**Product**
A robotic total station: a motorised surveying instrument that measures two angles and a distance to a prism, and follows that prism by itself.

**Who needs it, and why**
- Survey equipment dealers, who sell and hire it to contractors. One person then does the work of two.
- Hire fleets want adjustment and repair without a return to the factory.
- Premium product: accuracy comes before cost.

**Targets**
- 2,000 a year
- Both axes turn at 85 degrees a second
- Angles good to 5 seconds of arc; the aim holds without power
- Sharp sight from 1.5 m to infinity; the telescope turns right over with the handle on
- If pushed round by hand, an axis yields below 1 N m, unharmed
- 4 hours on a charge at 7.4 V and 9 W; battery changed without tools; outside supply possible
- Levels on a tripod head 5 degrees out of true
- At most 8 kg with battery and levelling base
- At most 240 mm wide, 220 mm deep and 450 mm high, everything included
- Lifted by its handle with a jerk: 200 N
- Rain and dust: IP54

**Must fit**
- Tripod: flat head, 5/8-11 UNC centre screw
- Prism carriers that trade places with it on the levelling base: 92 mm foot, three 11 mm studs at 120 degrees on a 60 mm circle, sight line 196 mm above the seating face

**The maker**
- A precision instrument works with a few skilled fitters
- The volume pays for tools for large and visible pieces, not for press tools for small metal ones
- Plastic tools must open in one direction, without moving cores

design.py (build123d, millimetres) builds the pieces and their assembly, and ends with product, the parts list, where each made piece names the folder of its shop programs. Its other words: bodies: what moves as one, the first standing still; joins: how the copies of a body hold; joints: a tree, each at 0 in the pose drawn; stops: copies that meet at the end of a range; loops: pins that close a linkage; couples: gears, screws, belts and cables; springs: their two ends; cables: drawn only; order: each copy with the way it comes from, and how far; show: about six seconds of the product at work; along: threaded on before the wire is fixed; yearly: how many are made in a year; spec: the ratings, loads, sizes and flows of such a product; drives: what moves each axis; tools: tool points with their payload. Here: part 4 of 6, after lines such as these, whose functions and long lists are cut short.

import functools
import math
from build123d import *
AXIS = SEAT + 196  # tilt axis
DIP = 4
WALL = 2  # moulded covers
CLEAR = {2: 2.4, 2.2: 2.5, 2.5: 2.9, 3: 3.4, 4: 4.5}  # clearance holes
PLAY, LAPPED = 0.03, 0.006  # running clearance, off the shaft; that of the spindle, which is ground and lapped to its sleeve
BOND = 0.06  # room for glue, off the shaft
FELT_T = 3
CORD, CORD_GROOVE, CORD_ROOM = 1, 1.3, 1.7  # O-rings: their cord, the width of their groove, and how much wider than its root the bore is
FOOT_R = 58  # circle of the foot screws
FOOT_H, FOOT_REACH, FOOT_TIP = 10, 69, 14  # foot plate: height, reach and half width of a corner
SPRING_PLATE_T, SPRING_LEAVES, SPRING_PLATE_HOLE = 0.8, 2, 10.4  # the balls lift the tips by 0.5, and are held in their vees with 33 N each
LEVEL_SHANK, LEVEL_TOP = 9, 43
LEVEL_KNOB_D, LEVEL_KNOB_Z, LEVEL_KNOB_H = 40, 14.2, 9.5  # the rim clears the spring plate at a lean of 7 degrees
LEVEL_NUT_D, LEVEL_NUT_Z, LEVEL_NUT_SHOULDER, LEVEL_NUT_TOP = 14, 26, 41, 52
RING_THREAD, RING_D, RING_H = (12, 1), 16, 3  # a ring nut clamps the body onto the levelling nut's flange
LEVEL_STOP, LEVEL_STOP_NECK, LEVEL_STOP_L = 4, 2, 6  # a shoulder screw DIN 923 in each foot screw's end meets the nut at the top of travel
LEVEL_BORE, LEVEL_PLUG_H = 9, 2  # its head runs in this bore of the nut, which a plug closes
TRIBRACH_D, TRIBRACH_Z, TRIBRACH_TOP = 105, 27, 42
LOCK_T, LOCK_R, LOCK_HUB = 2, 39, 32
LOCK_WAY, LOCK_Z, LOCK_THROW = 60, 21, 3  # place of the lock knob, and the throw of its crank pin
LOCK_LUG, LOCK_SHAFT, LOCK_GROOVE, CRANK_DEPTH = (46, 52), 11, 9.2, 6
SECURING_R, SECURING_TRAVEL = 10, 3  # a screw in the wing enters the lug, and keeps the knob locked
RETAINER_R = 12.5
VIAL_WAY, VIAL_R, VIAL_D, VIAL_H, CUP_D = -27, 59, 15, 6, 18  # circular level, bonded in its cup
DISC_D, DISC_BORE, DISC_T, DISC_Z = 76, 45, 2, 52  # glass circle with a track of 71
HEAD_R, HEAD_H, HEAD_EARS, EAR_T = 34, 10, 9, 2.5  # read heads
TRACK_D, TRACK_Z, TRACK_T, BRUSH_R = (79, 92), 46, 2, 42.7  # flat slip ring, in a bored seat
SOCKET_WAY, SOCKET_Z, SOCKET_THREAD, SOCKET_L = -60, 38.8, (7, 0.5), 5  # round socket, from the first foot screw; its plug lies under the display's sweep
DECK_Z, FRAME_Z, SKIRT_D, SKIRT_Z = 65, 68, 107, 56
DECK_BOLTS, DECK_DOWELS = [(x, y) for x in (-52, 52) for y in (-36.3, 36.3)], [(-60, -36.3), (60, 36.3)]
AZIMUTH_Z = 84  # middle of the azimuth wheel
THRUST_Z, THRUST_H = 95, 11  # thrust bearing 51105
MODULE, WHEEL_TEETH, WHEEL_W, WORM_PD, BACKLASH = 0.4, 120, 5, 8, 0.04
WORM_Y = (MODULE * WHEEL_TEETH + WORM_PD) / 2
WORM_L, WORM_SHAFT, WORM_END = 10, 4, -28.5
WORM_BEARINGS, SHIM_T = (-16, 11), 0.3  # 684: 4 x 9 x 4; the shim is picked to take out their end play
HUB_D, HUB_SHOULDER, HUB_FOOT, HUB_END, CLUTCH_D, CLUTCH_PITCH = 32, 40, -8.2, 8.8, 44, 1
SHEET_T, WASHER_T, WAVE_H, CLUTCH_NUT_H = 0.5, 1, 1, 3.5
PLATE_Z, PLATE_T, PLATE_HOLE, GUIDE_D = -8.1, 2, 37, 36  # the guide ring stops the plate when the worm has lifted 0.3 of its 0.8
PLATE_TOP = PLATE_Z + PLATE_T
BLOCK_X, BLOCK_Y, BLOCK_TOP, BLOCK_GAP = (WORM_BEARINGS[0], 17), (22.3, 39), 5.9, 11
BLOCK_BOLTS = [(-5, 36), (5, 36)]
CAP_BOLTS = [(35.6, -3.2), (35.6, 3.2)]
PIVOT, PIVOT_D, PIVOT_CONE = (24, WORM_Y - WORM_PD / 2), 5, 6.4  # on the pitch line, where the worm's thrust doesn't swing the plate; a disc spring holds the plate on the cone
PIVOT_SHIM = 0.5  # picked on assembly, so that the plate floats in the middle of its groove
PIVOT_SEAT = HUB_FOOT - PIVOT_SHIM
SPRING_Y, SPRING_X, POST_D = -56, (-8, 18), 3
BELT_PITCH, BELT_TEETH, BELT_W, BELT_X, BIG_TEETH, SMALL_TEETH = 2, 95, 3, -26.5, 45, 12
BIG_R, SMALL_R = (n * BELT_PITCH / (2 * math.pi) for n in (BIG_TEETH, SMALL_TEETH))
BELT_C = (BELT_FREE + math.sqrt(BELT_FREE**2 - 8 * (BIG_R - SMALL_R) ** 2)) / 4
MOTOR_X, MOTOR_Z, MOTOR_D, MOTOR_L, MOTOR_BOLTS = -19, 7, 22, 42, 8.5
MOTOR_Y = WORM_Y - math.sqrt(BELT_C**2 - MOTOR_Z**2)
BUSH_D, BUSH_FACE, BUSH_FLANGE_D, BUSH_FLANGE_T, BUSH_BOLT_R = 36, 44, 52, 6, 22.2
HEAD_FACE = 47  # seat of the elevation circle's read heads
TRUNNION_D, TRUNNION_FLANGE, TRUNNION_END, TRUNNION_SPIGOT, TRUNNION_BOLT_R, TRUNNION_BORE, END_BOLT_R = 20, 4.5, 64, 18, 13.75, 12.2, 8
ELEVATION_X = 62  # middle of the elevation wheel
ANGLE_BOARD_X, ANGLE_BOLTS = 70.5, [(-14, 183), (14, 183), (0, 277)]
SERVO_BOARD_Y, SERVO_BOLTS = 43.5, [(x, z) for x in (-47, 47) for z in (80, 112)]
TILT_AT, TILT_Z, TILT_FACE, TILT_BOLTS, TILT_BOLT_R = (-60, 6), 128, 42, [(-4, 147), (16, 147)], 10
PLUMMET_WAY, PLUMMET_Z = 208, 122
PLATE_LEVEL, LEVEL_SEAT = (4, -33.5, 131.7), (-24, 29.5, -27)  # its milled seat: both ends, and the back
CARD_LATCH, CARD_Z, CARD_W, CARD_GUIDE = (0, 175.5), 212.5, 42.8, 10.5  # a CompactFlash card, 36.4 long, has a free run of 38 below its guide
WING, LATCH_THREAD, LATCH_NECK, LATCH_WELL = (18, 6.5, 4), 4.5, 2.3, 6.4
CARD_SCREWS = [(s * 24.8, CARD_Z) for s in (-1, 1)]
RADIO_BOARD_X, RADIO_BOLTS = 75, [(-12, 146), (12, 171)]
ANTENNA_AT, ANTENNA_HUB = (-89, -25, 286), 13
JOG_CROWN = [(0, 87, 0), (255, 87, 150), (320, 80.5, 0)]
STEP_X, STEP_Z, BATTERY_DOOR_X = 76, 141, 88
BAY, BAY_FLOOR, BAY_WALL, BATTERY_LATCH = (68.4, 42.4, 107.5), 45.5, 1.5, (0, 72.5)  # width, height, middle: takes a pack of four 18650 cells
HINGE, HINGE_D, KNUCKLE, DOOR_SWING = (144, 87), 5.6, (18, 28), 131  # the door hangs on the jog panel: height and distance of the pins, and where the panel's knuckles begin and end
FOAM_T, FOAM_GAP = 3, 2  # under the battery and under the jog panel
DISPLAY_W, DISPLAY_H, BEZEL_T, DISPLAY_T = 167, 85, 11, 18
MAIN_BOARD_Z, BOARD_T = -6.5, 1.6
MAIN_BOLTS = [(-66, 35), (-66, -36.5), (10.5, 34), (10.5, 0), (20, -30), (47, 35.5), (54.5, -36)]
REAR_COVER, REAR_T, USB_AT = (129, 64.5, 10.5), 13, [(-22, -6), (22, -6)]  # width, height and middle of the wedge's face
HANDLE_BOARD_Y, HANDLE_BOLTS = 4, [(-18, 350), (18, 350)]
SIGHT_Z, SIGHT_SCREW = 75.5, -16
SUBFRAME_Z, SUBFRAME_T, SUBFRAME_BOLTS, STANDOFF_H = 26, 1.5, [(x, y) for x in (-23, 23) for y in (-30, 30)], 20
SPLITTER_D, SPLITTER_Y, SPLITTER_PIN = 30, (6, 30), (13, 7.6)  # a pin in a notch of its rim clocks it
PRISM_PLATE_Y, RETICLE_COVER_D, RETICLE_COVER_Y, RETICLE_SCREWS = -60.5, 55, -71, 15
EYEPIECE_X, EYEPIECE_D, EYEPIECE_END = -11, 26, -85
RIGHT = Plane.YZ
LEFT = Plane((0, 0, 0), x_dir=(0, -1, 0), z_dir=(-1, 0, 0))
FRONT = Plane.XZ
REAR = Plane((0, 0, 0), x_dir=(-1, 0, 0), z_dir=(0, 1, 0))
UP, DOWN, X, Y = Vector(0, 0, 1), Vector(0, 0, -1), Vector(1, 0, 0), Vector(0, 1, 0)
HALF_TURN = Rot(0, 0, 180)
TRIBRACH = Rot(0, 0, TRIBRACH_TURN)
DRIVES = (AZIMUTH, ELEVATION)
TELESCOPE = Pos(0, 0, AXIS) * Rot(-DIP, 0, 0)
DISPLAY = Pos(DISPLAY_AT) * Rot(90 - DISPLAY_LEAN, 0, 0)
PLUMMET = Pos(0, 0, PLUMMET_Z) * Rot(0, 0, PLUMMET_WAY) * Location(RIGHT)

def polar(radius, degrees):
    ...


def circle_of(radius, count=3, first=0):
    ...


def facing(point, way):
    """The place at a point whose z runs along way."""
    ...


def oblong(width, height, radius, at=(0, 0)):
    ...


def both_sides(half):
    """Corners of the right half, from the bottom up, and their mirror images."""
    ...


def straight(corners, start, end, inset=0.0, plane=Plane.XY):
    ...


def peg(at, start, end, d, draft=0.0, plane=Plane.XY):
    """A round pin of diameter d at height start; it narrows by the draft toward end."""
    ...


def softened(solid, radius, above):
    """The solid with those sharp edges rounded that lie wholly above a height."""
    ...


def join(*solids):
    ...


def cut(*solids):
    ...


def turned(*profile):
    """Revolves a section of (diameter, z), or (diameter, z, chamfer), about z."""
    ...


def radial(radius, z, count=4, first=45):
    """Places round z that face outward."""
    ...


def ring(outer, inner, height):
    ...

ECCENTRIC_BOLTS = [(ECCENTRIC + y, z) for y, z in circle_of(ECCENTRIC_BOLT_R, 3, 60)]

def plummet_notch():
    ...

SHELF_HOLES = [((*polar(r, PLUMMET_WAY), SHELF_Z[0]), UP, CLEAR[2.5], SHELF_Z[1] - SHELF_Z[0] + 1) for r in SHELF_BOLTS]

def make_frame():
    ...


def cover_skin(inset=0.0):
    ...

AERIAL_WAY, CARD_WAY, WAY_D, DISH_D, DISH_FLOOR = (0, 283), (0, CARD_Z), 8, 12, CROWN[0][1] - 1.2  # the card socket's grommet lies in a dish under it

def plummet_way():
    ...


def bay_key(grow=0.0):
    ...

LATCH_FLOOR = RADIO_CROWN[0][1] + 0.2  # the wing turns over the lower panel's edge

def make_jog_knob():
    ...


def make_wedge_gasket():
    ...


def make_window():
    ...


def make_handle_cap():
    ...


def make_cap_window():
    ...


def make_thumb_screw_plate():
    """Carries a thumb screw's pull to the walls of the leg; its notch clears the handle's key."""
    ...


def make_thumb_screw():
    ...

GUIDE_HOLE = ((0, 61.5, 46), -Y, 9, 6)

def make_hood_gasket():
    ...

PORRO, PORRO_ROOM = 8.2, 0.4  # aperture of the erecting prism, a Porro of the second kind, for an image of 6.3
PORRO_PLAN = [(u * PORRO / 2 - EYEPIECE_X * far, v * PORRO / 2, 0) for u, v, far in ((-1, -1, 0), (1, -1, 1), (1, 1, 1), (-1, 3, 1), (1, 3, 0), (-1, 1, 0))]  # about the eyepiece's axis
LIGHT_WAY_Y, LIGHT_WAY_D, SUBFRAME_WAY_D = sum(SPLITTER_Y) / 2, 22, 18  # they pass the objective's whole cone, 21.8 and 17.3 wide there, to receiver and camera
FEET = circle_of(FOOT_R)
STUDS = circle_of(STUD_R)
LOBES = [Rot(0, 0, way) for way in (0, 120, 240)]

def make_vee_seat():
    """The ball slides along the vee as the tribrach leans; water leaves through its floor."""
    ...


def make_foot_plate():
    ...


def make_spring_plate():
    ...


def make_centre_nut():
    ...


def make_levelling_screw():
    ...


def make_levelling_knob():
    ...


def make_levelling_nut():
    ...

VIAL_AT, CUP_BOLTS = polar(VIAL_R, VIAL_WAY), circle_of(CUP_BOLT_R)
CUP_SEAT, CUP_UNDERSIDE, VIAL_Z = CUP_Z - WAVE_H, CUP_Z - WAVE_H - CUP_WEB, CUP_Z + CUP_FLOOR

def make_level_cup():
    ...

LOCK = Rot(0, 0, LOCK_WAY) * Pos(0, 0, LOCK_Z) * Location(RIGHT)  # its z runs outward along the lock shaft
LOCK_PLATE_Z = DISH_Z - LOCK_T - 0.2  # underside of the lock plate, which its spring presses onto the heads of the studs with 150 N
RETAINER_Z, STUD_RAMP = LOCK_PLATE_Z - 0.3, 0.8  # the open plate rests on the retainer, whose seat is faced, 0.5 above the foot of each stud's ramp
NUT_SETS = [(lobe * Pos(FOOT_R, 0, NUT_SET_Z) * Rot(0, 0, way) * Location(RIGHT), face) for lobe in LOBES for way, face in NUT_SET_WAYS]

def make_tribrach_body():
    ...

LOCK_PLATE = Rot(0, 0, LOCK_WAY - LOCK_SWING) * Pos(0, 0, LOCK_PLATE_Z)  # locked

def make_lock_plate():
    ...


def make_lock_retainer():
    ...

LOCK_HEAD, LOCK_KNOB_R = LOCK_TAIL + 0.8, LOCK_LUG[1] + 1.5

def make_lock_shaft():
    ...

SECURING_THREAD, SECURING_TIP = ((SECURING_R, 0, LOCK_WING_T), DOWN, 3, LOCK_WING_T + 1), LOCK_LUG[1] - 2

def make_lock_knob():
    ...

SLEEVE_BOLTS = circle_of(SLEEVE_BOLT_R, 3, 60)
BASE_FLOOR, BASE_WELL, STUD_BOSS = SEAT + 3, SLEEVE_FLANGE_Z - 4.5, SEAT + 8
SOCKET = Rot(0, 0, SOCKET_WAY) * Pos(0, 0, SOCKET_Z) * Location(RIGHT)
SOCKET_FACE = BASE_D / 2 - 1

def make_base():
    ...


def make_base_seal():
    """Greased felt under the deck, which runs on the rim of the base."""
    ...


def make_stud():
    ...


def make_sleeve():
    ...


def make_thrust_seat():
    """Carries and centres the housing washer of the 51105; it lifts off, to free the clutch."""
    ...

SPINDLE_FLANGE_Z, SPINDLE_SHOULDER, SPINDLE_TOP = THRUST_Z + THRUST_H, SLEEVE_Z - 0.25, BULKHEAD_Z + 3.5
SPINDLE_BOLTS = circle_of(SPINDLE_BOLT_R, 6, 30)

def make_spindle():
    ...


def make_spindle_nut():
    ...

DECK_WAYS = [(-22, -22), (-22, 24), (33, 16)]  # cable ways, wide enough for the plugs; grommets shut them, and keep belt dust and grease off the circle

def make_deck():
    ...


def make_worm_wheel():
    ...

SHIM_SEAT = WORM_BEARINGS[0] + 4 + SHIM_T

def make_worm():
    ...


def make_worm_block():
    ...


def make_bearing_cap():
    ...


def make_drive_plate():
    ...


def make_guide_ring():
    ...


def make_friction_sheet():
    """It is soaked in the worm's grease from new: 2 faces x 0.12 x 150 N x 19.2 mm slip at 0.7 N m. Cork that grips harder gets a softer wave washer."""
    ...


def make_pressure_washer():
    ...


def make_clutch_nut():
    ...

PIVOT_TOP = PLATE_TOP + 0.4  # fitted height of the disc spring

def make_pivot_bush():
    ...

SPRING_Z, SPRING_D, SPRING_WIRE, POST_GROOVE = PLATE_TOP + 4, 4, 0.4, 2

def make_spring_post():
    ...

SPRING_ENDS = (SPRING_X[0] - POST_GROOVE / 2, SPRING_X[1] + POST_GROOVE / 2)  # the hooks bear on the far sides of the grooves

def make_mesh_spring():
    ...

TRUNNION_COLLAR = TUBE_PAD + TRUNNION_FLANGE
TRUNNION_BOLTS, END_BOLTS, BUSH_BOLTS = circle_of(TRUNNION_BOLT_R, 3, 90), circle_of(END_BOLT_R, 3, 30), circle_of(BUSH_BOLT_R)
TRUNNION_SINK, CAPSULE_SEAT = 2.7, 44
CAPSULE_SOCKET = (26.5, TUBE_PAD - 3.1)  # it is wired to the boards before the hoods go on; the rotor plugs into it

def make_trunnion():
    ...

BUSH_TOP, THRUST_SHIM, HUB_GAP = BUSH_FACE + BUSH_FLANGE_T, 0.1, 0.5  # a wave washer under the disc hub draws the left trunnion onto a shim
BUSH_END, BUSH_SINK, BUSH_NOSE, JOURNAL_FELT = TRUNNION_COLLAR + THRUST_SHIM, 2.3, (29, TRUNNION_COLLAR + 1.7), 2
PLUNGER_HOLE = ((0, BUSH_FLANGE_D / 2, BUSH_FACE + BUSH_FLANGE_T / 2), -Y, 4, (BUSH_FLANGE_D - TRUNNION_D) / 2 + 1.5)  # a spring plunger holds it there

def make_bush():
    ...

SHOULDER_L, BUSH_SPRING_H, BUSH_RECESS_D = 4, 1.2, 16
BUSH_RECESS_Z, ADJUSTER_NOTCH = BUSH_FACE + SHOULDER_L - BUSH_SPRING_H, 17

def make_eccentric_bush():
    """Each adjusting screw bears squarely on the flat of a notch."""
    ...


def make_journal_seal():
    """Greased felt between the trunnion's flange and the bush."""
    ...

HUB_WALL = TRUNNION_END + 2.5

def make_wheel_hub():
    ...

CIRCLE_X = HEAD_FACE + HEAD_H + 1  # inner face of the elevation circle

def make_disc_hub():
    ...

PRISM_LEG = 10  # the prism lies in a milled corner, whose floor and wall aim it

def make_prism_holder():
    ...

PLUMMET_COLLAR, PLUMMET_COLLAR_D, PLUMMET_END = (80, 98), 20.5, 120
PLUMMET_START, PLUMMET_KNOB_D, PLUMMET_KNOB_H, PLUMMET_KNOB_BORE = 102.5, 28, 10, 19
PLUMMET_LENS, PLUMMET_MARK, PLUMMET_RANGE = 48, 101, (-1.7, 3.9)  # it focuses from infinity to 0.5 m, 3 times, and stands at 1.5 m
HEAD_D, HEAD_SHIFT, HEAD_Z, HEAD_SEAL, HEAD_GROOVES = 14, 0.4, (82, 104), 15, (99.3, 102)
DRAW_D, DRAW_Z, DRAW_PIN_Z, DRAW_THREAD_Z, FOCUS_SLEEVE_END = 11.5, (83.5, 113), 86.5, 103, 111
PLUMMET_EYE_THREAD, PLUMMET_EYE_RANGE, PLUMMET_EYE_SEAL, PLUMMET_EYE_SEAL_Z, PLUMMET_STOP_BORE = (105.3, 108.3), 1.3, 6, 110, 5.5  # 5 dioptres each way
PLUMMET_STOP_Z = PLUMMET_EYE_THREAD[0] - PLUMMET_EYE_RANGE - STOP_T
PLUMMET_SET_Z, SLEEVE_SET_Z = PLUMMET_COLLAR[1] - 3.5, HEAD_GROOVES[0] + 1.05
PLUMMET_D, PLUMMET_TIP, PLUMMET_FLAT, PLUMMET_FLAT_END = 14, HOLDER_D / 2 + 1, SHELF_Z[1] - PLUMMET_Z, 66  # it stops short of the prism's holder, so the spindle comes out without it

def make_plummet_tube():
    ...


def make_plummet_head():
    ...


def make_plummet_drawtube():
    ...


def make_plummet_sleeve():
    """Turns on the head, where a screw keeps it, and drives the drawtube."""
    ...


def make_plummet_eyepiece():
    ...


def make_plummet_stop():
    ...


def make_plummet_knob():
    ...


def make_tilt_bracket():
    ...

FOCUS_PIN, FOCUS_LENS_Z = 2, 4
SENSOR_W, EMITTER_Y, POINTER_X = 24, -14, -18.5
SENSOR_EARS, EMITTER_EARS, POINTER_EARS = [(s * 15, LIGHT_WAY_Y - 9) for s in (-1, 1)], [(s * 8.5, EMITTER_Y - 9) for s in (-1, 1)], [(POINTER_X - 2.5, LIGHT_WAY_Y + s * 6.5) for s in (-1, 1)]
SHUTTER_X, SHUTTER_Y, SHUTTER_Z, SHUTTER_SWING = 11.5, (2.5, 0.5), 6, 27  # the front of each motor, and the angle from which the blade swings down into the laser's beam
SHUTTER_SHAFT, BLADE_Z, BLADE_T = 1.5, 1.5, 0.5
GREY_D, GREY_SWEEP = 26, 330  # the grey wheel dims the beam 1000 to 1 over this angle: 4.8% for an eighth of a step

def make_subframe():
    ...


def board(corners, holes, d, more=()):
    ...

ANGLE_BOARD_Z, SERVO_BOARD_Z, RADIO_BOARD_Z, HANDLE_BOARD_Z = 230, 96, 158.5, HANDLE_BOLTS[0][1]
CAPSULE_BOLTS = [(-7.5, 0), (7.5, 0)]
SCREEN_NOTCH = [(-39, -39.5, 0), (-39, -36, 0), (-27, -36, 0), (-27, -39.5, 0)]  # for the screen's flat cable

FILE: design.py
BOARDS = {  # outline, mounting holes, their size, other holes
    "main": (both_sides([(73, -39.5, 0), (73, -32, 0), (80, -32, 0), (80, 32, 0), (73, 32, 0), (73, 39.5, 0)]) + SCREEN_NOTCH, MAIN_BOLTS, 2.4, []),
    "servo": (oblong(104, 42, 0), [(x, z - SERVO_BOARD_Z) for x, z in SERVO_BOLTS], 2.7, []),
    "angle": (oblong(38, 103, 0), [(y, z - ANGLE_BOARD_Z) for y, z in ANGLE_BOLTS], 2.7, [*(((x, AXIS - ANGLE_BOARD_Z), 2.2) for x, _ in CAPSULE_BOLTS), ((0, AXIS - ANGLE_BOARD_Z), 6)]),
    "radio": (oblong(40, 33, 0), [(-u, z - RADIO_BOARD_Z) for u, z in RADIO_BOLTS], 2.4, []),
    "ranging": (oblong(53, 68, 0), SUBFRAME_BOLTS, 2.7, []),
    "tracking": (oblong(53, 68, 0), SUBFRAME_BOLTS, 2.7, []),
    "handle": (oblong(130, 11, 0), [(x, 0) for x, _ in HANDLE_BOLTS], 2.4, []),
}
SOCKETS = {  # x, y and number of ways of each board's sockets
    "servo": {"battery": (-37, 15, 3), "elevation motor": (-24.5, 16, 6), "jog 1": (-13, 16, 3), "jog 2": (-3.5, 16, 3), "main": (8, 16, 8), "angle": (20, 16, 4), "azimuth motor": (32, 16, 6), "base": (44.5, 4, 7),
              "power key": (-46, -3, 2)},
    "main": {"servo": (-13, 22, 8), "usb 1": (0, 22, 4), "usb 2": (11.5, 22, 4), "screen": (-33, -29, 14)},
    "angle": {"servo": (-15, -38, 4), "head 1": (15, -37, 6), "head 2": (-15, -27.5, 6), "head 3": (15, -14, 6), "head 4": (15, 35, 6), "tilt sensor": (15, -26, 5), "tilt lamp": (-15, -18, 2), "capsule": (-15, 10, 4),
              "radio": (15, 10, 4), "handle": (-15, 35, 4)},
    "radio": {"angle": (-16, 6, 4), "card": (16, -3, 6), "antenna": (6.6, 7.5, 1)},
    "ranging": {"capsule": (21, -8, 4), "laser": (0, -29, 3), "receiver": (0, 29, 4), "motor 1": (-20.5, 20, 5), "motor 2": (21.5, 20, 5)},
    "tracking": {"capsule": (21, -8, 4), "emitter": (0, -29, 2), "camera": (0, 29, 8), "pointer": (-21, 20, 2), "guide light": (21, 20, 3)},
    "handle": {"contacts": (-42, 0, 4)},
}


def make_main_board():
    return board(*BOARDS["main"])


def make_servo_board():
    return board(*BOARDS["servo"])


def make_angle_board():
    return board(*BOARDS["angle"])


def make_radio_board():
    return board(*BOARDS["radio"])


def make_ranging_board():
    return board(*BOARDS["ranging"])


def make_tracking_board():
    return board(*BOARDS["tracking"])


def make_handle_board():
    return board(*BOARDS["handle"])


# ================================================================ bought parts
@functools.cache
def pan_screw(d, length, tapping=False):
    """ISO 7045, or a tapping screw with the same head."""
    head, high = {2: (4, 1.6), 2.2: (4.2, 1.8), 2.5: (5, 2.1), 3: (5.6, 2.4)}[d]
    tip = [(0.4, -length), (d, -length + 0.8 * d)] if tapping else [(d, -length, 0.12 * d)]
    with BuildPart() as screw:
        turned((0, -length), *tip, (d, 0), (head, 0), (head, 0.45 * high), (0.6 * head, high), (0, high))
        with Locations((0, 0, high)):
            Box(0.5 * head, 0.12 * head, high, mode=Mode.SUBTRACT)
            Box(0.12 * head, 0.5 * head, high, mode=Mode.SUBTRACT)
    return screw.part


def hex_socket(top, across, depth):
    with BuildSketch(Plane.XY.offset(top)) as socket:
        RegularPolygon(across / 2, 6, major_radius=False)
    extrude(socket.sketch, amount=-depth, mode=Mode.SUBTRACT)


@functools.cache
def cap_screw(d, length):
    """ISO 4762."""
    head, key = {2: (3.8, 1.5), 2.5: (4.5, 2), 3: (5.5, 2.5)}[d]
    with BuildPart() as screw:
        turned((0, -length), (d, -length, 0.12 * d), (d, 0), (head, 0), (head, d, 0.1 * d), (0, d))
        hex_socket(d, key, 0.55 * d)
    return screw.part


@functools.cache
def flat_screw(d, length):
    """ISO 10642."""
    with BuildPart() as screw:
        turned((0, -length), (d, -length, 0.1 * d), (d, -0.62 * d), (2.24 * d, 0), (0, 0))
        hex_socket(0, 0.6 * d, 0.45 * d)
    return screw.part


@functools.cache
def set_screw(d, length):
    """ISO 4026."""
    with BuildPart() as screw:
        turned((0, -length), (d, -length, 0.12 * d), (d, 0), (0, 0))
        hex_socket(0, d / 2, 0.4 * length)
    return screw.part


def make_shoulder_screw():
    with BuildPart() as screw:
        turned((0, -SHOULDER_L - 4.5), (3, -SHOULDER_L - 4.5, 0.35), (3, -SHOULDER_L), (4, -SHOULDER_L), (4, 0), (7, 0), (7, 1.8, 0.4), (0, 1.8))
        cut(straight(oblong(8, 0.8, 0), 0.9, 2))
    return screw.part

def make_stop_screw():
    with BuildPart() as screw:
        end = -LEVEL_STOP_NECK - LEVEL_STOP_L
        turned((0, end), (LEVEL_STOP, end, 0.5), (LEVEL_STOP, -LEVEL_STOP_NECK), (5.5, -LEVEL_STOP_NECK), (5.5, 0), (8.5, 0), (8.5, 2.4, 0.5), (0, 2.4))
        cut(straight(oblong(10, 1.2, 0), 1.2, 3))
    return screw.part


def make_capstan_screw():
    with BuildPart() as screw:
        turned((0, -5), (2.5, -5, 0.3), (2.5, 0), (4.5, 0), (4.5, 3.8, 0.5), (0, 3.8))
        cut(straight(oblong(6, 0.6, 0), 3, 4), *(peg((0, 1.5), -3, 3, 1.2, plane=plane) for plane in (RIGHT, FRONT)))
    return screw.part


def hex_nut(across, d, height):
    with BuildPart() as nut:
        with BuildSketch():
            RegularPolygon(across / 2, 6, major_radius=False)
            Circle(d / 2, mode=Mode.SUBTRACT)
        extrude(amount=height)
    return nut.part


def make_ring_nut():
    with BuildPart() as nut:
        turned((RING_THREAD[0], 0), (RING_D, 0), (RING_D, RING_H, 0.3), (RING_THREAD[0], RING_H))
        cut(straight(oblong(2 * RING_D, 2, 0), RING_H - 1.2, RING_H))
    return nut.part


def of_revolution(*profile):
    with BuildPart() as part:
        turned(*profile)
    return part.part


def block(width, depth, height, radius=0.5):
    with BuildPart() as part:
        add(straight(oblong(width, depth, radius), 0, height))
    return part.part


def lens(d, edge, rise):
    """A lens with a flat back on z = 0 and a front that rises from its rim."""
    with BuildPart() as glass:
        with BuildSketch(Plane.XZ):
            with BuildLine():
                Polyline((0, edge + rise), (0, 0), (d / 2, 0), (d / 2, edge))
                RadiusArc((d / 2, edge), (0, edge + rise), -(d * d / 4 + rise * rise) / (2 * rise))
            make_face()
        revolve(axis=Axis.Z)
    return glass.part


def make_motor():
    """Its z runs along the shaft, from the front face."""
    with BuildPart() as motor:
        turned((0, -MOTOR_L), (MOTOR_D - 1, -MOTOR_L, 0.6), (MOTOR_D - 1, -32), (MOTOR_D, -32), (MOTOR_D, 0, 0.5), (10, 0), (10, 1.5), (2.06, 1.5), (2.06, -30), (0, -30))
        cut(*(peg((s * MOTOR_BOLTS, 0), 0, -4, 2) for s in (-1, 1)))
    return motor.part


def pulley(teeth, bore, hub, flanged):
    """A pulley of 2 mm pitch; its teeth lie about z = 0 and its hub toward -z."""
    tip, face = teeth * BELT_PITCH / math.pi - 0.51, BELT_W + 0.5
    with BuildPart() as wheel:
        with BuildSketch(Plane.XY.offset(-face / 2)):
            Circle(tip / 2)
            with PolarLocations(tip / 2 - 0.2, teeth):
                Circle(0.55, mode=Mode.SUBTRACT)
        extrude(amount=face)
        join(peg((0, 0), -face / 2, -face / 2 - hub[1], hub[0]))
        if flanged:
            join(*(peg((0, 0), s * face / 2, s * (face / 2 + 0.5), tip + 3) for s in (-1, 1)))
        else:
            cut(peg((0, -face / 2 - hub[1] / 2), 0, hub[0], 2.5, plane=RIGHT))
        cut(peg((0, 0), -20, 20, bore))
    return wheel.part


def make_belt():  # its teeth are left off
    """The large pulley turns about z, the small one about z at x = BELT_C."""
    with BuildPart() as belt:
        with BuildSketch(Plane.XY.offset(-BELT_W / 2)):
            for grow, mode in ((0.38, Mode.ADD), (-0.254, Mode.SUBTRACT)):
                lean = math.degrees(math.asin((BIG_R - SMALL_R) / BELT_C))
                (a, b), (c, d) = ([Vector(x) + Vector(polar(r + grow, s * (90 - lean))) for s in (1, -1)] for x, r in (((0, 0), BIG_R), ((BELT_C, 0), SMALL_R)))
                loop = [Edge.make_three_point_arc(a, (-BIG_R - grow, 0), b), Edge.make_line(b, d), Edge.make_three_point_arc(d, (BELT_C + SMALL_R + grow, 0), c), Edge.make_line(c, a)]
                add(Face(Wire(loop)), mode=mode)
        extrude(amount=BELT_W)
    return belt.part


def eared(width, depth, height, ears):
    """A sensor with a flange on z = 0, for two M2 screws."""
    with BuildPart() as part:
        add(straight(oblong(width, depth, 1), 0, height))
        add(straight(oblong(ears, 2 * HEAD_EARS + 5, 2), 0, EAR_T))
        cut(*(peg((0, s * HEAD_EARS), -1, 3, 2.2) for s in (-1, 1)))
    return part.part


def make_capsule():
    with BuildPart() as capsule:
        turned((0, CAPSULE_SEAT + 2), (11.6, CAPSULE_SEAT + 2), (11.6, ANGLE_BOARD_X - 2.5), (20, ANGLE_BOARD_X - 2.5), (20, ANGLE_BOARD_X), (0, ANGLE_BOARD_X))
        cut(peg((0, 0), CAPSULE_SEAT, CAPSULE_SEAT + 14, 6), *(peg(at, ANGLE_BOARD_X, ANGLE_BOARD_X - 3, 2) for at in CAPSULE_BOLTS))
    return capsule.part


def make_antenna():
    """Its z runs up from the elbow."""
    with BuildPart() as antenna:
        turned((0, -7.5), (16.5, -7.5), (16.5, 10), (15.5, 48), (14.8, 48.3), (15.2, 49), (10.5, 109), (0, 109))
        fillet(antenna.edges().filter_by(GeomType.CIRCLE).sort_by(Axis.Z)[0], 6)
        fillet(antenna.edges().filter_by(GeomType.CIRCLE).sort_by(Axis.Z)[-1], 1.5)
        reach = -ANTENNA_AT[1] - ANTENNA_HUB
        join(peg((0, 0), 0, reach - 1.2, 14, plane=REAR), peg((0, 0), 0, reach - 0.03, 8, plane=REAR), peg((0, 0), 0, reach + 5, 6, plane=REAR))
    return antenna.part


def latch_screw(length):
    with BuildPart() as screw:
        add(softened(straight(oblong(*WING[:2], 3), 0, WING[2]), 1, 1))
        turned((0, -length), (3, -length, 0.4), (3, LATCH_THREAD - length), (LATCH_NECK, LATCH_THREAD - length), (LATCH_NECK, 0), (0, 0))
    return screw.part


def make_sight():
    with BuildPart() as sight:
        add(straight(oblong(9, 39, 3, (0, -0.5)), 0, 1))
        add(softened(straight(oblong(6.5, 30, 0, (0, 3)), 0, 6.5), 0.8, 2))
        cut(peg((0, SIGHT_SCREW), -1, 2, CLEAR[2.2]), peg((0, 3.7), 11.4, 13, 4.4, plane=FRONT), peg((0, 3.7), 17.4, 19, 4.4, plane=REAR))
    return sight.part


def make_encoder_body():
    with BuildPart() as body:
        add(straight(oblong(12, 13.2, 0.5), -6.5, 0))
        add(peg((0, 0), 0, 5, 7))
        cut(peg((0, 0), -4, 5, 6.06))
    return body.part


def make_standoff():
    with BuildPart() as standoff:
        add(hex_nut(4.5, 2.5, STANDOFF_H))
        add(peg((0, 0), -6, STANDOFF_H - 6, 2.5))
    return standoff.part


def make_erecting_prism():  # the slopes of its two small prisms are left off
    with BuildPart() as prism:
        add(straight(PORRO_PLAN, 0, PORRO))
    return prism.part


def make_plummet_prism():
    with BuildPart() as prism:
        add(straight([(-PRISM_LEG / 2, -PRISM_LEG / 2, 0), (PRISM_LEG / 2, -PRISM_LEG / 2, 0), (PRISM_LEG / 2, PRISM_LEG / 2, 0)], -8, 8, plane=FRONT))
    return prism.part


def make_plummet_seal():
    """The sealant that closes the notches in frame and cover round the plummet's tube; the cover is waxed, and comes off it."""
    with BuildPart() as seal:
        join(plummet_notch(), Location(LEFT) * (plummet_way() & cover_skin()))
        cut(PLUMMET * peg((0, 0), 0, PLUMMET_END, PLUMMET_D), PLUMMET * peg((0, 0), *PLUMMET_COLLAR, PLUMMET_COLLAR_D))
    return seal.part


def make_grommet(hole, wall):
    """The lead pierces its membrane, which grips it."""
    flange, face = hole + wall + 1, wall / 2
    return of_revolution((hole - 2, -face - 1), (flange, -face - 1, 0.4), (flange, -face), (hole, -face), (hole, face), (flange, face), (flange, face + 1, 0.4), (hole - 2, face + 1), (1, 0.15), (1, -0.15))


def make_battery():
    with BuildPart() as pack:
        add(softened(straight(oblong(BAY[0] - 0.4, BAY[1] - 0.4, 3, (0, BAY[2])), BAY_FLOOR + FOAM_GAP, BATTERY_DOOR_X - WALL), 1.5, STEP_X))
        cut(bay_key(0.4))
    return pack.part


def make_card_socket():
    with BuildPart() as socket:
        add(straight(oblong(CARD_W + 2, CARD_GUIDE + 1.5, 0.5), 0, 7))
        add(straight(oblong(54, 8, 2), 0, 1.5))
        cut(straight(oblong(CARD_W + 0.2, CARD_GUIDE + 1.5, 0, (0, -1.5)), 1, 6.2), *(peg((x, 0), -1, 2, CLEAR[2.2]) for x, _ in CARD_SCREWS))
    return socket.part


def optical_unit(d, length):
    """A barrel that lies along y on a foot."""
    with BuildPart() as unit:
        add(straight(oblong(d, length - 4, 0.5), 0, d / 2))
        add(peg((0, d / 2 + 1), -length / 2, length / 2, d - 0.5, plane=FRONT))
    return unit.part


def on_ears(unit, ears):
    """An optical unit with a flange between two holes for M2 screws."""
    (x0, y0), (x1, y1) = ears
    with BuildPart() as part:
        join(unit, straight(oblong(x1 - x0 + 4.8, y1 - y0 + 4.8, 2, ((x0 + x1) / 2, (y0 + y1) / 2)), 0, EAR_T))
        cut(*(peg(at, -1, EAR_T + 1, 2.6) for at in ears))
    return part.part


def make_shutter_motor():
    """Its shaft lies along y, and its front on y = 0."""
    with BuildPart() as motor:
        add(Pos(0, -9) * optical_unit(10, 18))
        cut(peg((0, SHUTTER_Z), -10, 1, SHUTTER_SHAFT + 0.06, plane=REAR))
    return motor.part


def make_shutter_blade():
    with BuildPart() as blade:
        add(straight([(-2, -2, 1.5), (SHUTTER_X + 2.5, -2.5, 2), (SHUTTER_X + 2.5, 2.5, 2), (-2, 2, 1.5)], 0, BLADE_T))
        Hole((SHUTTER_SHAFT + 0.1) / 2)
    return blade.part


def make_grey_wheel():
    bore = SHUTTER_SHAFT + BOND
    return of_revolution((bore, 0.3), (4, 0.3), (4, BLADE_Z), (GREY_D, BLADE_Z), (GREY_D, BLADE_Z + BLADE_T), (bore, BLADE_Z + BLADE_T))


def make_splitter():
    with BuildPart() as splitter:
        add(peg((0, 0), *SPLITTER_Y, SPLITTER_D - BOND))
        cut(straight(oblong(4, 2.05, 0, (SPLITTER_PIN[0] + 1.8, 0)), SPLITTER_Y[0], SPLITTER_PIN[1] + 1.5))
    return splitter.part


def o_ring(bore):
    with BuildPart() as seal:
        Torus((bore + CORD) / 2, CORD / 2)
    return Pos(0, 0, CORD_GROOVE / 2) * seal.part


THRUST_BALL_BEARING_BORE = 25  # bore of the shaft washer
THRUST_BALL_BEARING_OD = 42  # outside diameter of the housing washer
THRUST_BALL_BEARING_H = 11  # height
THRUST_BALL_BEARING_HB = 26  # bore of the housing washer, clear of the shaft
THRUST_BALL_BEARING_R = 0.6  # smallest corner radius of the washers
THRUST_BALL_BEARING_BALL = 6.35  # ball diameter
THRUST_BALL_BEARING_N = 14  # balls


def thrust_ball_bearing_helper(bore, outside):
    with BuildPart() as washer:
        Cylinder(outside / 2, (THRUST_BALL_BEARING_H - 0.55 * THRUST_BALL_BEARING_BALL) / 2, align=(Align.CENTER, Align.CENTER, Align.MIN))
        Cylinder(bore / 2, THRUST_BALL_BEARING_H, mode=Mode.SUBTRACT)
        fillet(washer.edges().filter_by(GeomType.CIRCLE).group_by(Axis.Z)[0], THRUST_BALL_BEARING_R)
        with Locations((0, 0, THRUST_BALL_BEARING_H / 2 + 0.02 * THRUST_BALL_BEARING_BALL - 0.02)):
            Torus((THRUST_BALL_BEARING_BORE + THRUST_BALL_BEARING_OD) / 4, 0.52 * THRUST_BALL_BEARING_BALL, mode=Mode.SUBTRACT)  # the groove that the balls run in
    return washer.part


def make_thrust_ball_bearing_housing_washer():
    return thrust_ball_bearing_helper(THRUST_BALL_BEARING_HB, THRUST_BALL_BEARING_OD)


def make_thrust_ball_bearing_balls():
    with BuildPart() as balls:
        Cylinder((THRUST_BALL_BEARING_BORE + THRUST_BALL_BEARING_OD) / 4 + 0.58 * THRUST_BALL_BEARING_BALL, 0.35 * THRUST_BALL_BEARING_BALL)  # the cage
        Cylinder((THRUST_BALL_BEARING_BORE + THRUST_BALL_BEARING_OD) / 4 - 0.58 * THRUST_BALL_BEARING_BALL, THRUST_BALL_BEARING_H, mode=Mode.SUBTRACT)
        with PolarLocations((THRUST_BALL_BEARING_BORE + THRUST_BALL_BEARING_OD) / 4, THRUST_BALL_BEARING_N):
            Sphere(THRUST_BALL_BEARING_BALL / 2)
    return Pos(0, 0, THRUST_BALL_BEARING_H / 2) * balls.part


def make_thrust_ball_bearing_shaft_washer():
    return Location((0, 0, THRUST_BALL_BEARING_H), (180, 0, 0)) * thrust_ball_bearing_helper(THRUST_BALL_BEARING_BORE, THRUST_BALL_BEARING_OD - 0.2)


# ================================================================ assembly
FLIP = Rot(180, 0, 0)
SIDES = (Pos(0, 0, AXIS) * Rot(-DIP, 0, 0) * Location(RIGHT), Pos(0, 0, AXIS) * Rot(-DIP, 0, 0) * Location(LEFT))  # on the telescope
BEARERS = (Pos(0, 0, AXIS) * Location(RIGHT), Pos(0, 0, AXIS) * Location(LEFT))  # on the frame
ON_RIGHT, ON_LEFT, ON_FRONT, ON_REAR = (Location(plane) for plane in (RIGHT, LEFT, FRONT, REAR))
FACES = (TELESCOPE, TELESCOPE * Rot(0, 180, 0))  # top and bottom
SIGHT_LINE = TELESCOPE * Rot(-90, 0, 0)
TO_EYE = TELESCOPE * Rot(90, 0, 0)
EYE = TO_EYE * Pos(EYEPIECE_X, 0, -RETICLE_COVER_Y)
WORM = Location(Plane((0, WORM_Y, 0), x_dir=(0, -1, 0), z_dir=(1, 0, 0)))
MOTOR = Location(Plane((MOTOR_X, MOTOR_Y, MOTOR_Z), x_dir=(0, 1, 0), z_dir=(-1, 0, 0)))
BIG_PULLEY = Location(Plane((BELT_X, WORM_Y, 0), x_dir=(0, 0, 1), z_dir=(-1, 0, 0)))
BELT = Location(Plane((BELT_X, WORM_Y, 0), x_dir=(0, MOTOR_Y - WORM_Y, MOTOR_Z), z_dir=(-1, 0, 0)))
BIG_HUB = (10, 5)
HEADS = [Pos(0, y, DECK_Z) * Rot(0, 0, 90) * FLIP for y in (-HEAD_R, HEAD_R)] + [BEARERS[1] * Pos(0, z, HEAD_FACE) * Rot(0, 0, 90) for z in (-HEAD_R, HEAD_R)]
TROUGH, TROUGH_R = TRIBRACH * Rot(0, 0, SOCKET_WAY), 40.8  # under the slip ring's track
BRUSH = Pos(BRUSH_R, 0, DECK_Z) * FLIP
TILT, LEVEL = Pos(*TILT_AT, TILT_Z), Pos(PLATE_LEVEL)
BACKS = (DISPLAY, HALF_TURN * DISPLAY)
OPTICS_Z = SUBFRAME_Z + SUBFRAME_T
TELESCOPE_BOARD_Z = OPTICS_Z + STANDOFF_H
POINTER = FACES[1] * Pos(POINTER_X, LIGHT_WAY_Y, OPTICS_Z) * Rot(0, 0, -90)  # shines into the combiner of the camera
OPTICS = [face * Pos(0, 0, OPTICS_Z) for face in FACES]
SHUTTERS = [OPTICS[0] * Pos(s * SHUTTER_X, y) for s, y in zip((-1, 1), SHUTTER_Y)]
BLADES = [place * Pos(0, 0, SHUTTER_Z) * Rot(-90, 0, 0) * Rot(0, 0, way) for place, way in zip(SHUTTERS, (-SHUTTER_SWING, 180 + SHUTTER_SWING))]
GUIDE_LIGHT = FACES[1] * facing(GUIDE_HOLE[0], GUIDE_HOLE[1])
SERVO = ON_REAR * Pos(0, SERVO_BOARD_Z, SERVO_BOARD_Y)
ANGLE = ON_LEFT * Pos(0, ANGLE_BOARD_Z, ANGLE_BOARD_X)
RADIO_BOARD = ON_LEFT * Pos(0, RADIO_BOARD_Z, RADIO_BOARD_X) * Rot(0, 180, 0)
HANDLE_BOARD = ON_REAR * Pos(0, HANDLE_BOARD_Z, HANDLE_BOARD_Y) * Rot(0, 180, 0)
BOARD_PLACES = {"main": DISPLAY * Pos(0, 0, MAIN_BOARD_Z - BOARD_T), "servo": SERVO, "angle": ANGLE, "radio": RADIO_BOARD, "handle": HANDLE_BOARD,
                "ranging": FACES[0] * Pos(0, 0, TELESCOPE_BOARD_Z), "tracking": FACES[1] * Pos(0, 0, TELESCOPE_BOARD_Z)}
JOG_SEAT = JOG_CROWN[0][1] - WALL
LATCHES = (("Battery latch", ON_RIGHT * Pos(*BATTERY_LATCH, BATTERY_DOOR_X), 16), ("Card latch", ON_LEFT * Pos(*CARD_LATCH, LATCH_FLOOR), 12))
DOOR_HINGE = ON_RIGHT * facing((0, *HINGE), -X)
REAR_FACE = REAR_T - DISPLAY_T
CLUTCH_Z = WHEEL_W / 2 + SHEET_T

if __name__ == "__main__":
    spring_plate, levelling_screw, levelling_knob, levelling_nut, stud = make_spring_plate(), make_levelling_screw(), make_levelling_knob(), make_levelling_nut(), make_stud()
    vee_seat, slotted_nut, grommet, deck_grommet = make_vee_seat(), make_ring_nut(), make_grommet(WAY_D, WALL), make_grommet(10.1, FRAME_Z - DECK_Z)
    pivot_shim, bush_spring, shoulder_screw = ring(6, 3.1, PIVOT_SHIM), ring(8, 4.2, BUSH_SPRING_H), make_shoulder_screw()
    stop_screw, dust_plug = make_stop_screw(), of_revolution((0, 0), (LEVEL_BORE + 0.2, 0, 0.3), (LEVEL_BORE + 0.2, LEVEL_PLUG_H), (0, LEVEL_PLUG_H))
    wheel, worm, worm_block, bearing_cap, drive_plate, guide_ring = make_worm_wheel(), make_worm(), make_worm_block(), make_bearing_cap(), make_drive_plate(), make_guide_ring()
    sheet, washer, clutch_nut, pivot_bush, spring_post, spring = make_friction_sheet(), make_pressure_washer(), make_clutch_nut(), make_pivot_bush(), make_spring_post(), make_mesh_spring()
    motor, motor_shaft, belt, big_pulley, small_pulley = make_motor(), ring(2, 0, 40), make_belt(), pulley(BIG_TEETH, WORM_SHAFT, BIG_HUB, False), pulley(SMALL_TEETH, 2.03, (6, 3), True)
    outer_ring, inner_ring, shim, wave_washer = ring(9, 5.9, 4), ring(5.6, 4, 4), ring(5.5, 4.1, SHIM_T), ring(CLUTCH_D - 2, HUB_D + 0.2, WAVE_H)
    circle, head, trunnion = ring(DISC_D, DISC_BORE, DISC_T), eared(14, 12, HEAD_H, 12), make_trunnion()
    hood_gasket, sight, subframe, standoff, small_motor = make_hood_gasket(), make_sight(), make_subframe(), make_standoff(), make_shutter_motor()
    jog_knob, encoder_body, encoder_shaft, encoder_nut = make_jog_knob(), make_encoder_body(), ring(6, 0, 17), hex_nut(10, 7, 2)
    handle_cap, cap_window, window, thumb_screw, plug = make_handle_cap(), make_cap_window(), make_window(), make_thumb_screw(), lens(5.6, 2.8, 0.4)
    thumb_screw_plate = make_thumb_screw_plate()
    sensor = on_ears(Pos(0, LIGHT_WAY_Y) * block(SENSOR_W, SENSOR_W, 12), SENSOR_EARS)
    insert, usb_nut, wedge_gasket = ring(4.08, 3, 4), hex_nut(21, 18, 2.5), make_wedge_gasket()
    dowel, disc_spring, plain_washer, journal_seal = ring(3, 0, 8), ring(10, 5.2, PIVOT_TOP - PLATE_TOP), ring(7, 3.2, 0.5), make_journal_seal()
    plunger = of_revolution((0, 0), (1.8, 0, 0.4), (1.8, 0.6), (4, 0.6, 0.4), (4, 15.6), (0, 15.6))
    hinge_pin = of_revolution((0, 0), (2.08, 0, 0.2), (2.08, 6), (2, 6.5), (2, 16, 0.3), (0, 16))
    usb_socket = of_revolution((0, -11), (18, -11), (18, 0), (22, 0), (22, 2), (20, 2), (20, 5, 1), (0, 5))
    assembly = Compound(children=[
        TRIBRACH * make_foot_plate(),  # Foot plate-1
        *[TRIBRACH * lobe * Pos(FOOT_R, 0) * vee_seat for lobe in LOBES],  # Vee seat
        *[TRIBRACH * Pos(0, 0, FOOT_H + k * SPRING_PLATE_T) * spring_plate for k in range(SPRING_LEAVES)],  # Spring plate
        TRIBRACH * make_centre_nut(),  # Centre nut-1
        *[TRIBRACH * Pos(at) * levelling_screw for at in FEET],  # Levelling screw
        *[TRIBRACH * Pos(*at, LEVEL_KNOB_Z) * levelling_knob for at in FEET],  # Levelling knob
        *[TRIBRACH * lobe * Pos(FOOT_R, 0) * Rot(0, 0, 45) * levelling_nut for lobe in LOBES],  # Levelling nut
        *[TRIBRACH * Pos(*at, LEVEL_TOP + LEVEL_STOP_NECK) * stop_screw for at in FEET],  # Stop screw
        *[TRIBRACH * Pos(*at, LEVEL_NUT_TOP - LEVEL_PLUG_H) * dust_plug for at in FEET],  # Dust plug
        *[TRIBRACH * lobe * Pos(FOOT_R, 0, TRIBRACH_TOP) * Rot(0, 0, 90) * slotted_nut for lobe in LOBES],  # Ring nut
        *[TRIBRACH * place * Pos(0, 0, (LEVEL_NUT_D - PLAY) / 2 + 3) * set_screw(3, 3) for place, _ in NUT_SETS],  # Nut set screw
        TRIBRACH * make_tribrach_body(),  # Tribrach body-1
        TRIBRACH * Pos(*VIAL_AT, CUP_SEAT) * ring(18.6, 15.3, WAVE_H),  # Cup spring-1
        TRIBRACH * Pos(VIAL_AT) * make_level_cup(),  # Level cup-1
        TRIBRACH * Pos(*VIAL_AT, VIAL_Z) * lens(VIAL_D - BOND, VIAL_H - 0.6, 0.6),  # Circular level-1
        *[TRIBRACH * Pos(VIAL_AT) * Pos(*at, CUP_UNDERSIDE) * FLIP * cap_screw(2, 6) for at in CUP_BOLTS],  # Cup screw
        Pos(0, 0, LOCK_PLATE_Z + LOCK_T) * wave_washer,  # Lock spring-1
        TRIBRACH * LOCK_PLATE * make_lock_plate(),  # Lock plate-1
        TRIBRACH * Pos(0, 0, RETAINER_Z - 1) * make_lock_retainer(),  # Lock retainer-1
        *[TRIBRACH * Pos(*at, RETAINER_Z - 1) * FLIP * pan_screw(2.5, 5) for at in circle_of(RETAINER_R)],  # Retainer screw
        TRIBRACH * LOCK * make_lock_shaft(),  # Lock shaft-1
        TRIBRACH * LOCK * Pos(-LOCK_THROW, 0, LOCK_HEAD + CRANK_DEPTH - 10) * ring(2.5, 0, 10),  # Crank pin-1
        TRIBRACH * LOCK * Pos(0, 0, LOCK_KNOB_R) * make_lock_knob(),  # Lock knob-1
        TRIBRACH * Pos(*polar(sum(LOCK_LUG) / 2, LOCK_WAY), LOCK_Z - LOCK_GROOVE / 2 - 4) * FLIP * set_screw(3, 4),  # Lock set screw-1
        TRIBRACH * LOCK * Pos(SECURING_R, 0, SECURING_TIP + 12) * set_screw(3, 12),  # Securing screw-1
        TRIBRACH * make_base(),  # Base-1
        *[TRIBRACH * Pos(at) * stud for at in STUDS],  # Stud
        TRIBRACH * SOCKET * Pos(0, 0, SOCKET_FACE) * of_revolution((0, -SOCKET_L), (7, -SOCKET_L), (7, 0), (10, 0), (10, 2), (9, 2), (9, 6, 0.8), (0, 6)),  # Base socket-1
        Pos(0, 0, BASE_FLOOR) * ring(22, 0, 1.5),  # Base window-1
        Pos(0, 0, TRACK_Z) * ring(TRACK_D[1], TRACK_D[0], TRACK_T),  # Slip ring track-1
        TRIBRACH * make_sleeve(),  # Sleeve-1
        *[TRIBRACH * Pos(*at, BASE_WELL) * FLIP * cap_screw(3, 8) for at in SLEEVE_BOLTS],  # Sleeve screw
        *[place * circle for place in (Pos(0, 0, DISC_Z), SIDES[1] * Pos(0, 0, CIRCLE_X))],  # Glass circle
        Location() * make_thrust_seat(),  # Thrust seat-1
        Pos(0, 0, THRUST_Z) * make_thrust_ball_bearing_housing_washer(),  # Thrust race-1
        Pos(0, 0, THRUST_Z) * make_thrust_ball_bearing_balls(),  # Thrust balls-1
        Pos(0, 0, THRUST_Z) * make_thrust_ball_bearing_shaft_washer(),  # Thrust washer-1
        Location() * make_spindle(),  # Spindle-1
        *[Pos(*at, SPINDLE_FLANGE_Z) * FLIP * cap_screw(3, 8) for at in SPINDLE_BOLTS],  # Spindle screw
        Pos(0, 0, SPINDLE_SHOULDER) * FLIP * make_spindle_nut(),  # Spindle nut-1
        Location() * make_frame(),  # Frame-1
        Location() * make_deck(),  # Deck-1
        *[Pos(*at, DECK_Z) * FLIP * cap_screw(3, 10) for at in DECK_BOLTS],  # Deck screw
        *[Pos(*at, DECK_Z) * dowel for at in DECK_DOWELS],  # Deck dowel
        *[Pos(*at, (DECK_Z + FRAME_Z) / 2) * deck_grommet for at in DECK_WAYS],  # Deck grommet
        Pos(0, 0, DECK_Z - FELT_T) * make_base_seal(),  # Base seal-1
        *[place * head for place in HEADS],  # Read head
        BRUSH * eared(6, 10, DECK_Z - TRACK_Z - TRACK_T, 7),  # Slip ring brush-1
        *[place * Pos(0, s * HEAD_EARS, EAR_T) * pan_screw(2, 5) for place in (*HEADS, BRUSH) for s in (-1, 1)],  # Head screw
        *[drive * wheel for drive in DRIVES],  # Worm wheel
        *[drive * guide_ring for drive in DRIVES],  # Guide ring
        *[drive * Pos(0, 0, z) * sheet for drive in DRIVES for z in (-CLUTCH_Z, WHEEL_W / 2)],  # Friction sheet
        *[hub * Pos(0, 0, z + CLUTCH_Z) * washer for hub, z in ((TRIBRACH, AZIMUTH_Z), (SIDES[0], ELEVATION_X))],  # Pressure washer
        *[drive * Pos(0, 0, CLUTCH_Z + WASHER_T) * wave_washer for drive in DRIVES],  # Wave washer
        *[drive * Pos(0, 0, CLUTCH_Z + WASHER_T + WAVE_H) * clutch_nut for drive in DRIVES],  # Clutch nut
        *[drive * drive_plate for drive in DRIVES],  # Drive plate
        *[drive * Pos(*PIVOT, PIVOT_SEAT) * pivot_shim for drive in DRIVES],  # Pivot shim
        *[drive * Pos(PIVOT) * pivot_bush for drive in DRIVES],  # Pivot bush
        *[drive * Pos(*PIVOT, PLATE_TOP) * disc_spring for drive in DRIVES],  # Pivot spring
        *[drive * Pos(*PIVOT, PIVOT_TOP) * plain_washer for drive in DRIVES],  # Pivot washer
        *[drive * Pos(*PIVOT, PIVOT_TOP + 0.5) * cap_screw(3, 8) for drive in DRIVES],  # Pivot screw
        *[drive * Pos(x, SPRING_Y) * spring_post for drive in DRIVES for x in SPRING_X],  # Spring post
        *[drive * facing((SPRING_ENDS[0], SPRING_Y, SPRING_Z), X) * spring for drive in DRIVES],  # Mesh spring
        *[drive * worm_block for drive in DRIVES],  # Worm block
        *[drive * Pos(*at, BLOCK_TOP) * cap_screw(2, 14) for drive in DRIVES for at in BLOCK_BOLTS],  # Block screw
        *[drive * WORM * worm for drive in DRIVES],  # Worm
        *[drive * WORM * Pos(0, 0, z) * outer_ring for drive in DRIVES for z in WORM_BEARINGS],  # Bearing outer ring
        *[drive * WORM * Pos(0, 0, z) * inner_ring for drive in DRIVES for z in WORM_BEARINGS],  # Bearing inner ring
        *[drive * WORM * Pos(0, 0, SHIM_SEAT - SHIM_T) * shim for drive in DRIVES],  # Bearing shim
        *[drive * ON_RIGHT * Pos(0, 0, BLOCK_X[0] - 1) * bearing_cap for drive in DRIVES],  # Bearing cap
        *[drive * facing((BLOCK_X[0] - 1, y, z), -X) * pan_screw(2, 5) for drive in DRIVES for y, z in CAP_BOLTS],  # Cap screw
        *[drive * BIG_PULLEY * big_pulley for drive in DRIVES],  # Large pulley
        *[drive * Pos(BELT_X + (BELT_W + 0.5 + BIG_HUB[1]) / 2, WORM_Y, WORM_SHAFT / 2 + 3) * set_screw(2.5, 3) for drive in DRIVES],  # Pulley screw
        *[drive * MOTOR * motor for drive in DRIVES],  # Motor
        *[drive * MOTOR * Pos(0, 0, -30) * motor_shaft for drive in DRIVES],  # Motor shaft
        *[drive * MOTOR * Pos(s * MOTOR_BOLTS, 0, PLATE_T) * pan_screw(2, 5) for drive in DRIVES for s in (-1, 1)],  # Motor screw
        *[drive * MOTOR * Pos(0, 0, MOTOR_X - BELT_X) * small_pulley for drive in DRIVES],  # Small pulley
        *[drive * BELT * belt for drive in DRIVES],  # Belt
        *[side * trunnion for side in SIDES],  # Trunnion

        *[side * Pos(*at, TRUNNION_COLLAR - TRUNNION_SINK) * cap_screw(2.5, 6) for side in SIDES for at in TRUNNION_BOLTS],  # Trunnion screw
        BEARERS[0] * make_eccentric_bush(),  # Eccentric bush-1
        *[BEARERS[0] * Pos(*at, BUSH_RECESS_Z) * bush_spring for at in ECCENTRIC_BOLTS],  # Bush spring
        *[BEARERS[0] * Pos(*at, BUSH_FACE + SHOULDER_L) * shoulder_screw for at in ECCENTRIC_BOLTS],  # Shoulder screw
        BEARERS[1] * make_bush(),  # Bush-1
        *[BEARERS[1] * Pos(*at, BUSH_TOP - BUSH_SINK) * pan_screw(2.5, 8) for at in BUSH_BOLTS],  # Bush screw
        *[side * facing((0, (TRUNNION_D - PLAY) / 2, PLUNGER_HOLE[0][2]), Y) * plunger for side in BEARERS],  # Journal plunger
        *[side * Pos(0, 0, BUSH_NOSE[1] - JOURNAL_FELT) * journal_seal for side in BEARERS],  # Journal seal
        BEARERS[1] * Pos(0, 0, TRUNNION_COLLAR) * ring(28, TRUNNION_D + 0.1, THRUST_SHIM),  # Journal shim-1
        BEARERS[1] * Pos(0, 0, BUSH_TOP) * ring(28, TRUNNION_D + 0.2, HUB_GAP),  # Journal spring-1
        SIDES[0] * make_wheel_hub(),  # Wheel hub-1
        SIDES[1] * make_disc_hub(),  # Disc hub-1
        *[side * Pos(*at, top) * pan_screw(2, 6) for side, top in zip(SIDES, (HUB_WALL, HUB_WALL - 0.5)) for at in END_BOLTS],  # Hub screw
        BEARERS[1] * make_capsule(),  # Capsule stator-1
        SIDES[1] * Pos(0, 0, CAPSULE_SOCKET[0] + 1) * ring(6 - BOND, 0, CAPSULE_SEAT + 13 - CAPSULE_SOCKET[0]),  # Capsule rotor-1
        SIDES[1] * of_revolution((0, CAPSULE_SOCKET[0]), (TRUNNION_SPIGOT - BOND, CAPSULE_SOCKET[0], 0.3), (TRUNNION_SPIGOT - BOND, CAPSULE_SOCKET[1]), (6, CAPSULE_SOCKET[1], 0.5), (6, CAPSULE_SOCKET[0] + 1), (0, CAPSULE_SOCKET[0] + 1)),  # Capsule socket-1
        *[BEARERS[1] * Pos(*at, ANGLE_BOARD_X + BOARD_T) * pan_screw(2, 4) for at in CAPSULE_BOLTS],  # Capsule screw
        ANGLE * make_angle_board(),  # Angle board-1
        SERVO * make_servo_board(),  # Servo board-1
        *[place * Pos(*at, BOARD_T) * pan_screw(2.5, 6) for place, name in ((ANGLE, "angle"), (SERVO, "servo")) for at in BOARDS[name][1]],  # Board screw
        Rot(0, 0, PLUMMET_WAY) * make_prism_holder(),  # Prism holder-1
        PLUMMET * make_plummet_tube(),  # Plummet tube-1
        *[Pos(point) * FLIP * cap_screw(2.5, 8) for point, *_ in SHELF_HOLES],  # Plummet screw
        Location() * make_plummet_seal(),  # Plummet seal-1
        Pos(0, 0, PLUMMET_Z) * Rot(0, 0, PLUMMET_WAY) * make_plummet_prism(),  # Plummet prism-1
        PLUMMET * Pos(0, 0, PLUMMET_LENS) * lens(8 - BOND, 3, 0.8),  # Plummet objective-1
        PLUMMET * make_plummet_head(),  # Plummet head-1
        *[PLUMMET * place * set_screw(2, 3) for place in radial(HEAD_D / 2 + 3, PLUMMET_SET_Z)],  # Plummet set screw
        PLUMMET * Pos(0, 0, HEAD_GROOVES[1]) * o_ring(HEAD_SEAL),  # Plummet focus seal-1
        PLUMMET * make_plummet_drawtube(),  # Plummet drawtube-1
        PLUMMET * facing((HEAD_D / 2 - 4.1, 0, DRAW_PIN_Z), X) * ring(FOCUS_PIN, 0, 4),  # Plummet pin-1
        PLUMMET * Pos(0, 0, PLUMMET_MARK - 1.5) * ring(9 - BOND, 0, 1.5),  # Plummet reticle-1
        PLUMMET * make_plummet_sleeve(),  # Plummet sleeve-1
        PLUMMET * facing((0, -HEAD_SEAL / 2 - 3.1, SLEEVE_SET_Z), -Y) * set_screw(2, 3),  # Plummet sleeve screw-1
        PLUMMET * make_plummet_eyepiece(),  # Plummet eyepiece-1
        PLUMMET * Pos(0, 0, PLUMMET_EYE_SEAL_Z) * o_ring(PLUMMET_EYE_SEAL),  # Plummet eye seal-1
        PLUMMET * Pos(0, 0, PLUMMET_STOP_Z) * make_plummet_stop(),  # Plummet stop-1
        PLUMMET * Pos(0, 0, PLUMMET_START) * make_plummet_knob(),  # Plummet knob-1
        PLUMMET * Pos(0, 0, PLUMMET_END - 5) * lens(6 - BOND, 2.5, 0.6),  # Plummet eye lens-1
        TILT * make_tilt_bracket(),  # Tilt bracket-1
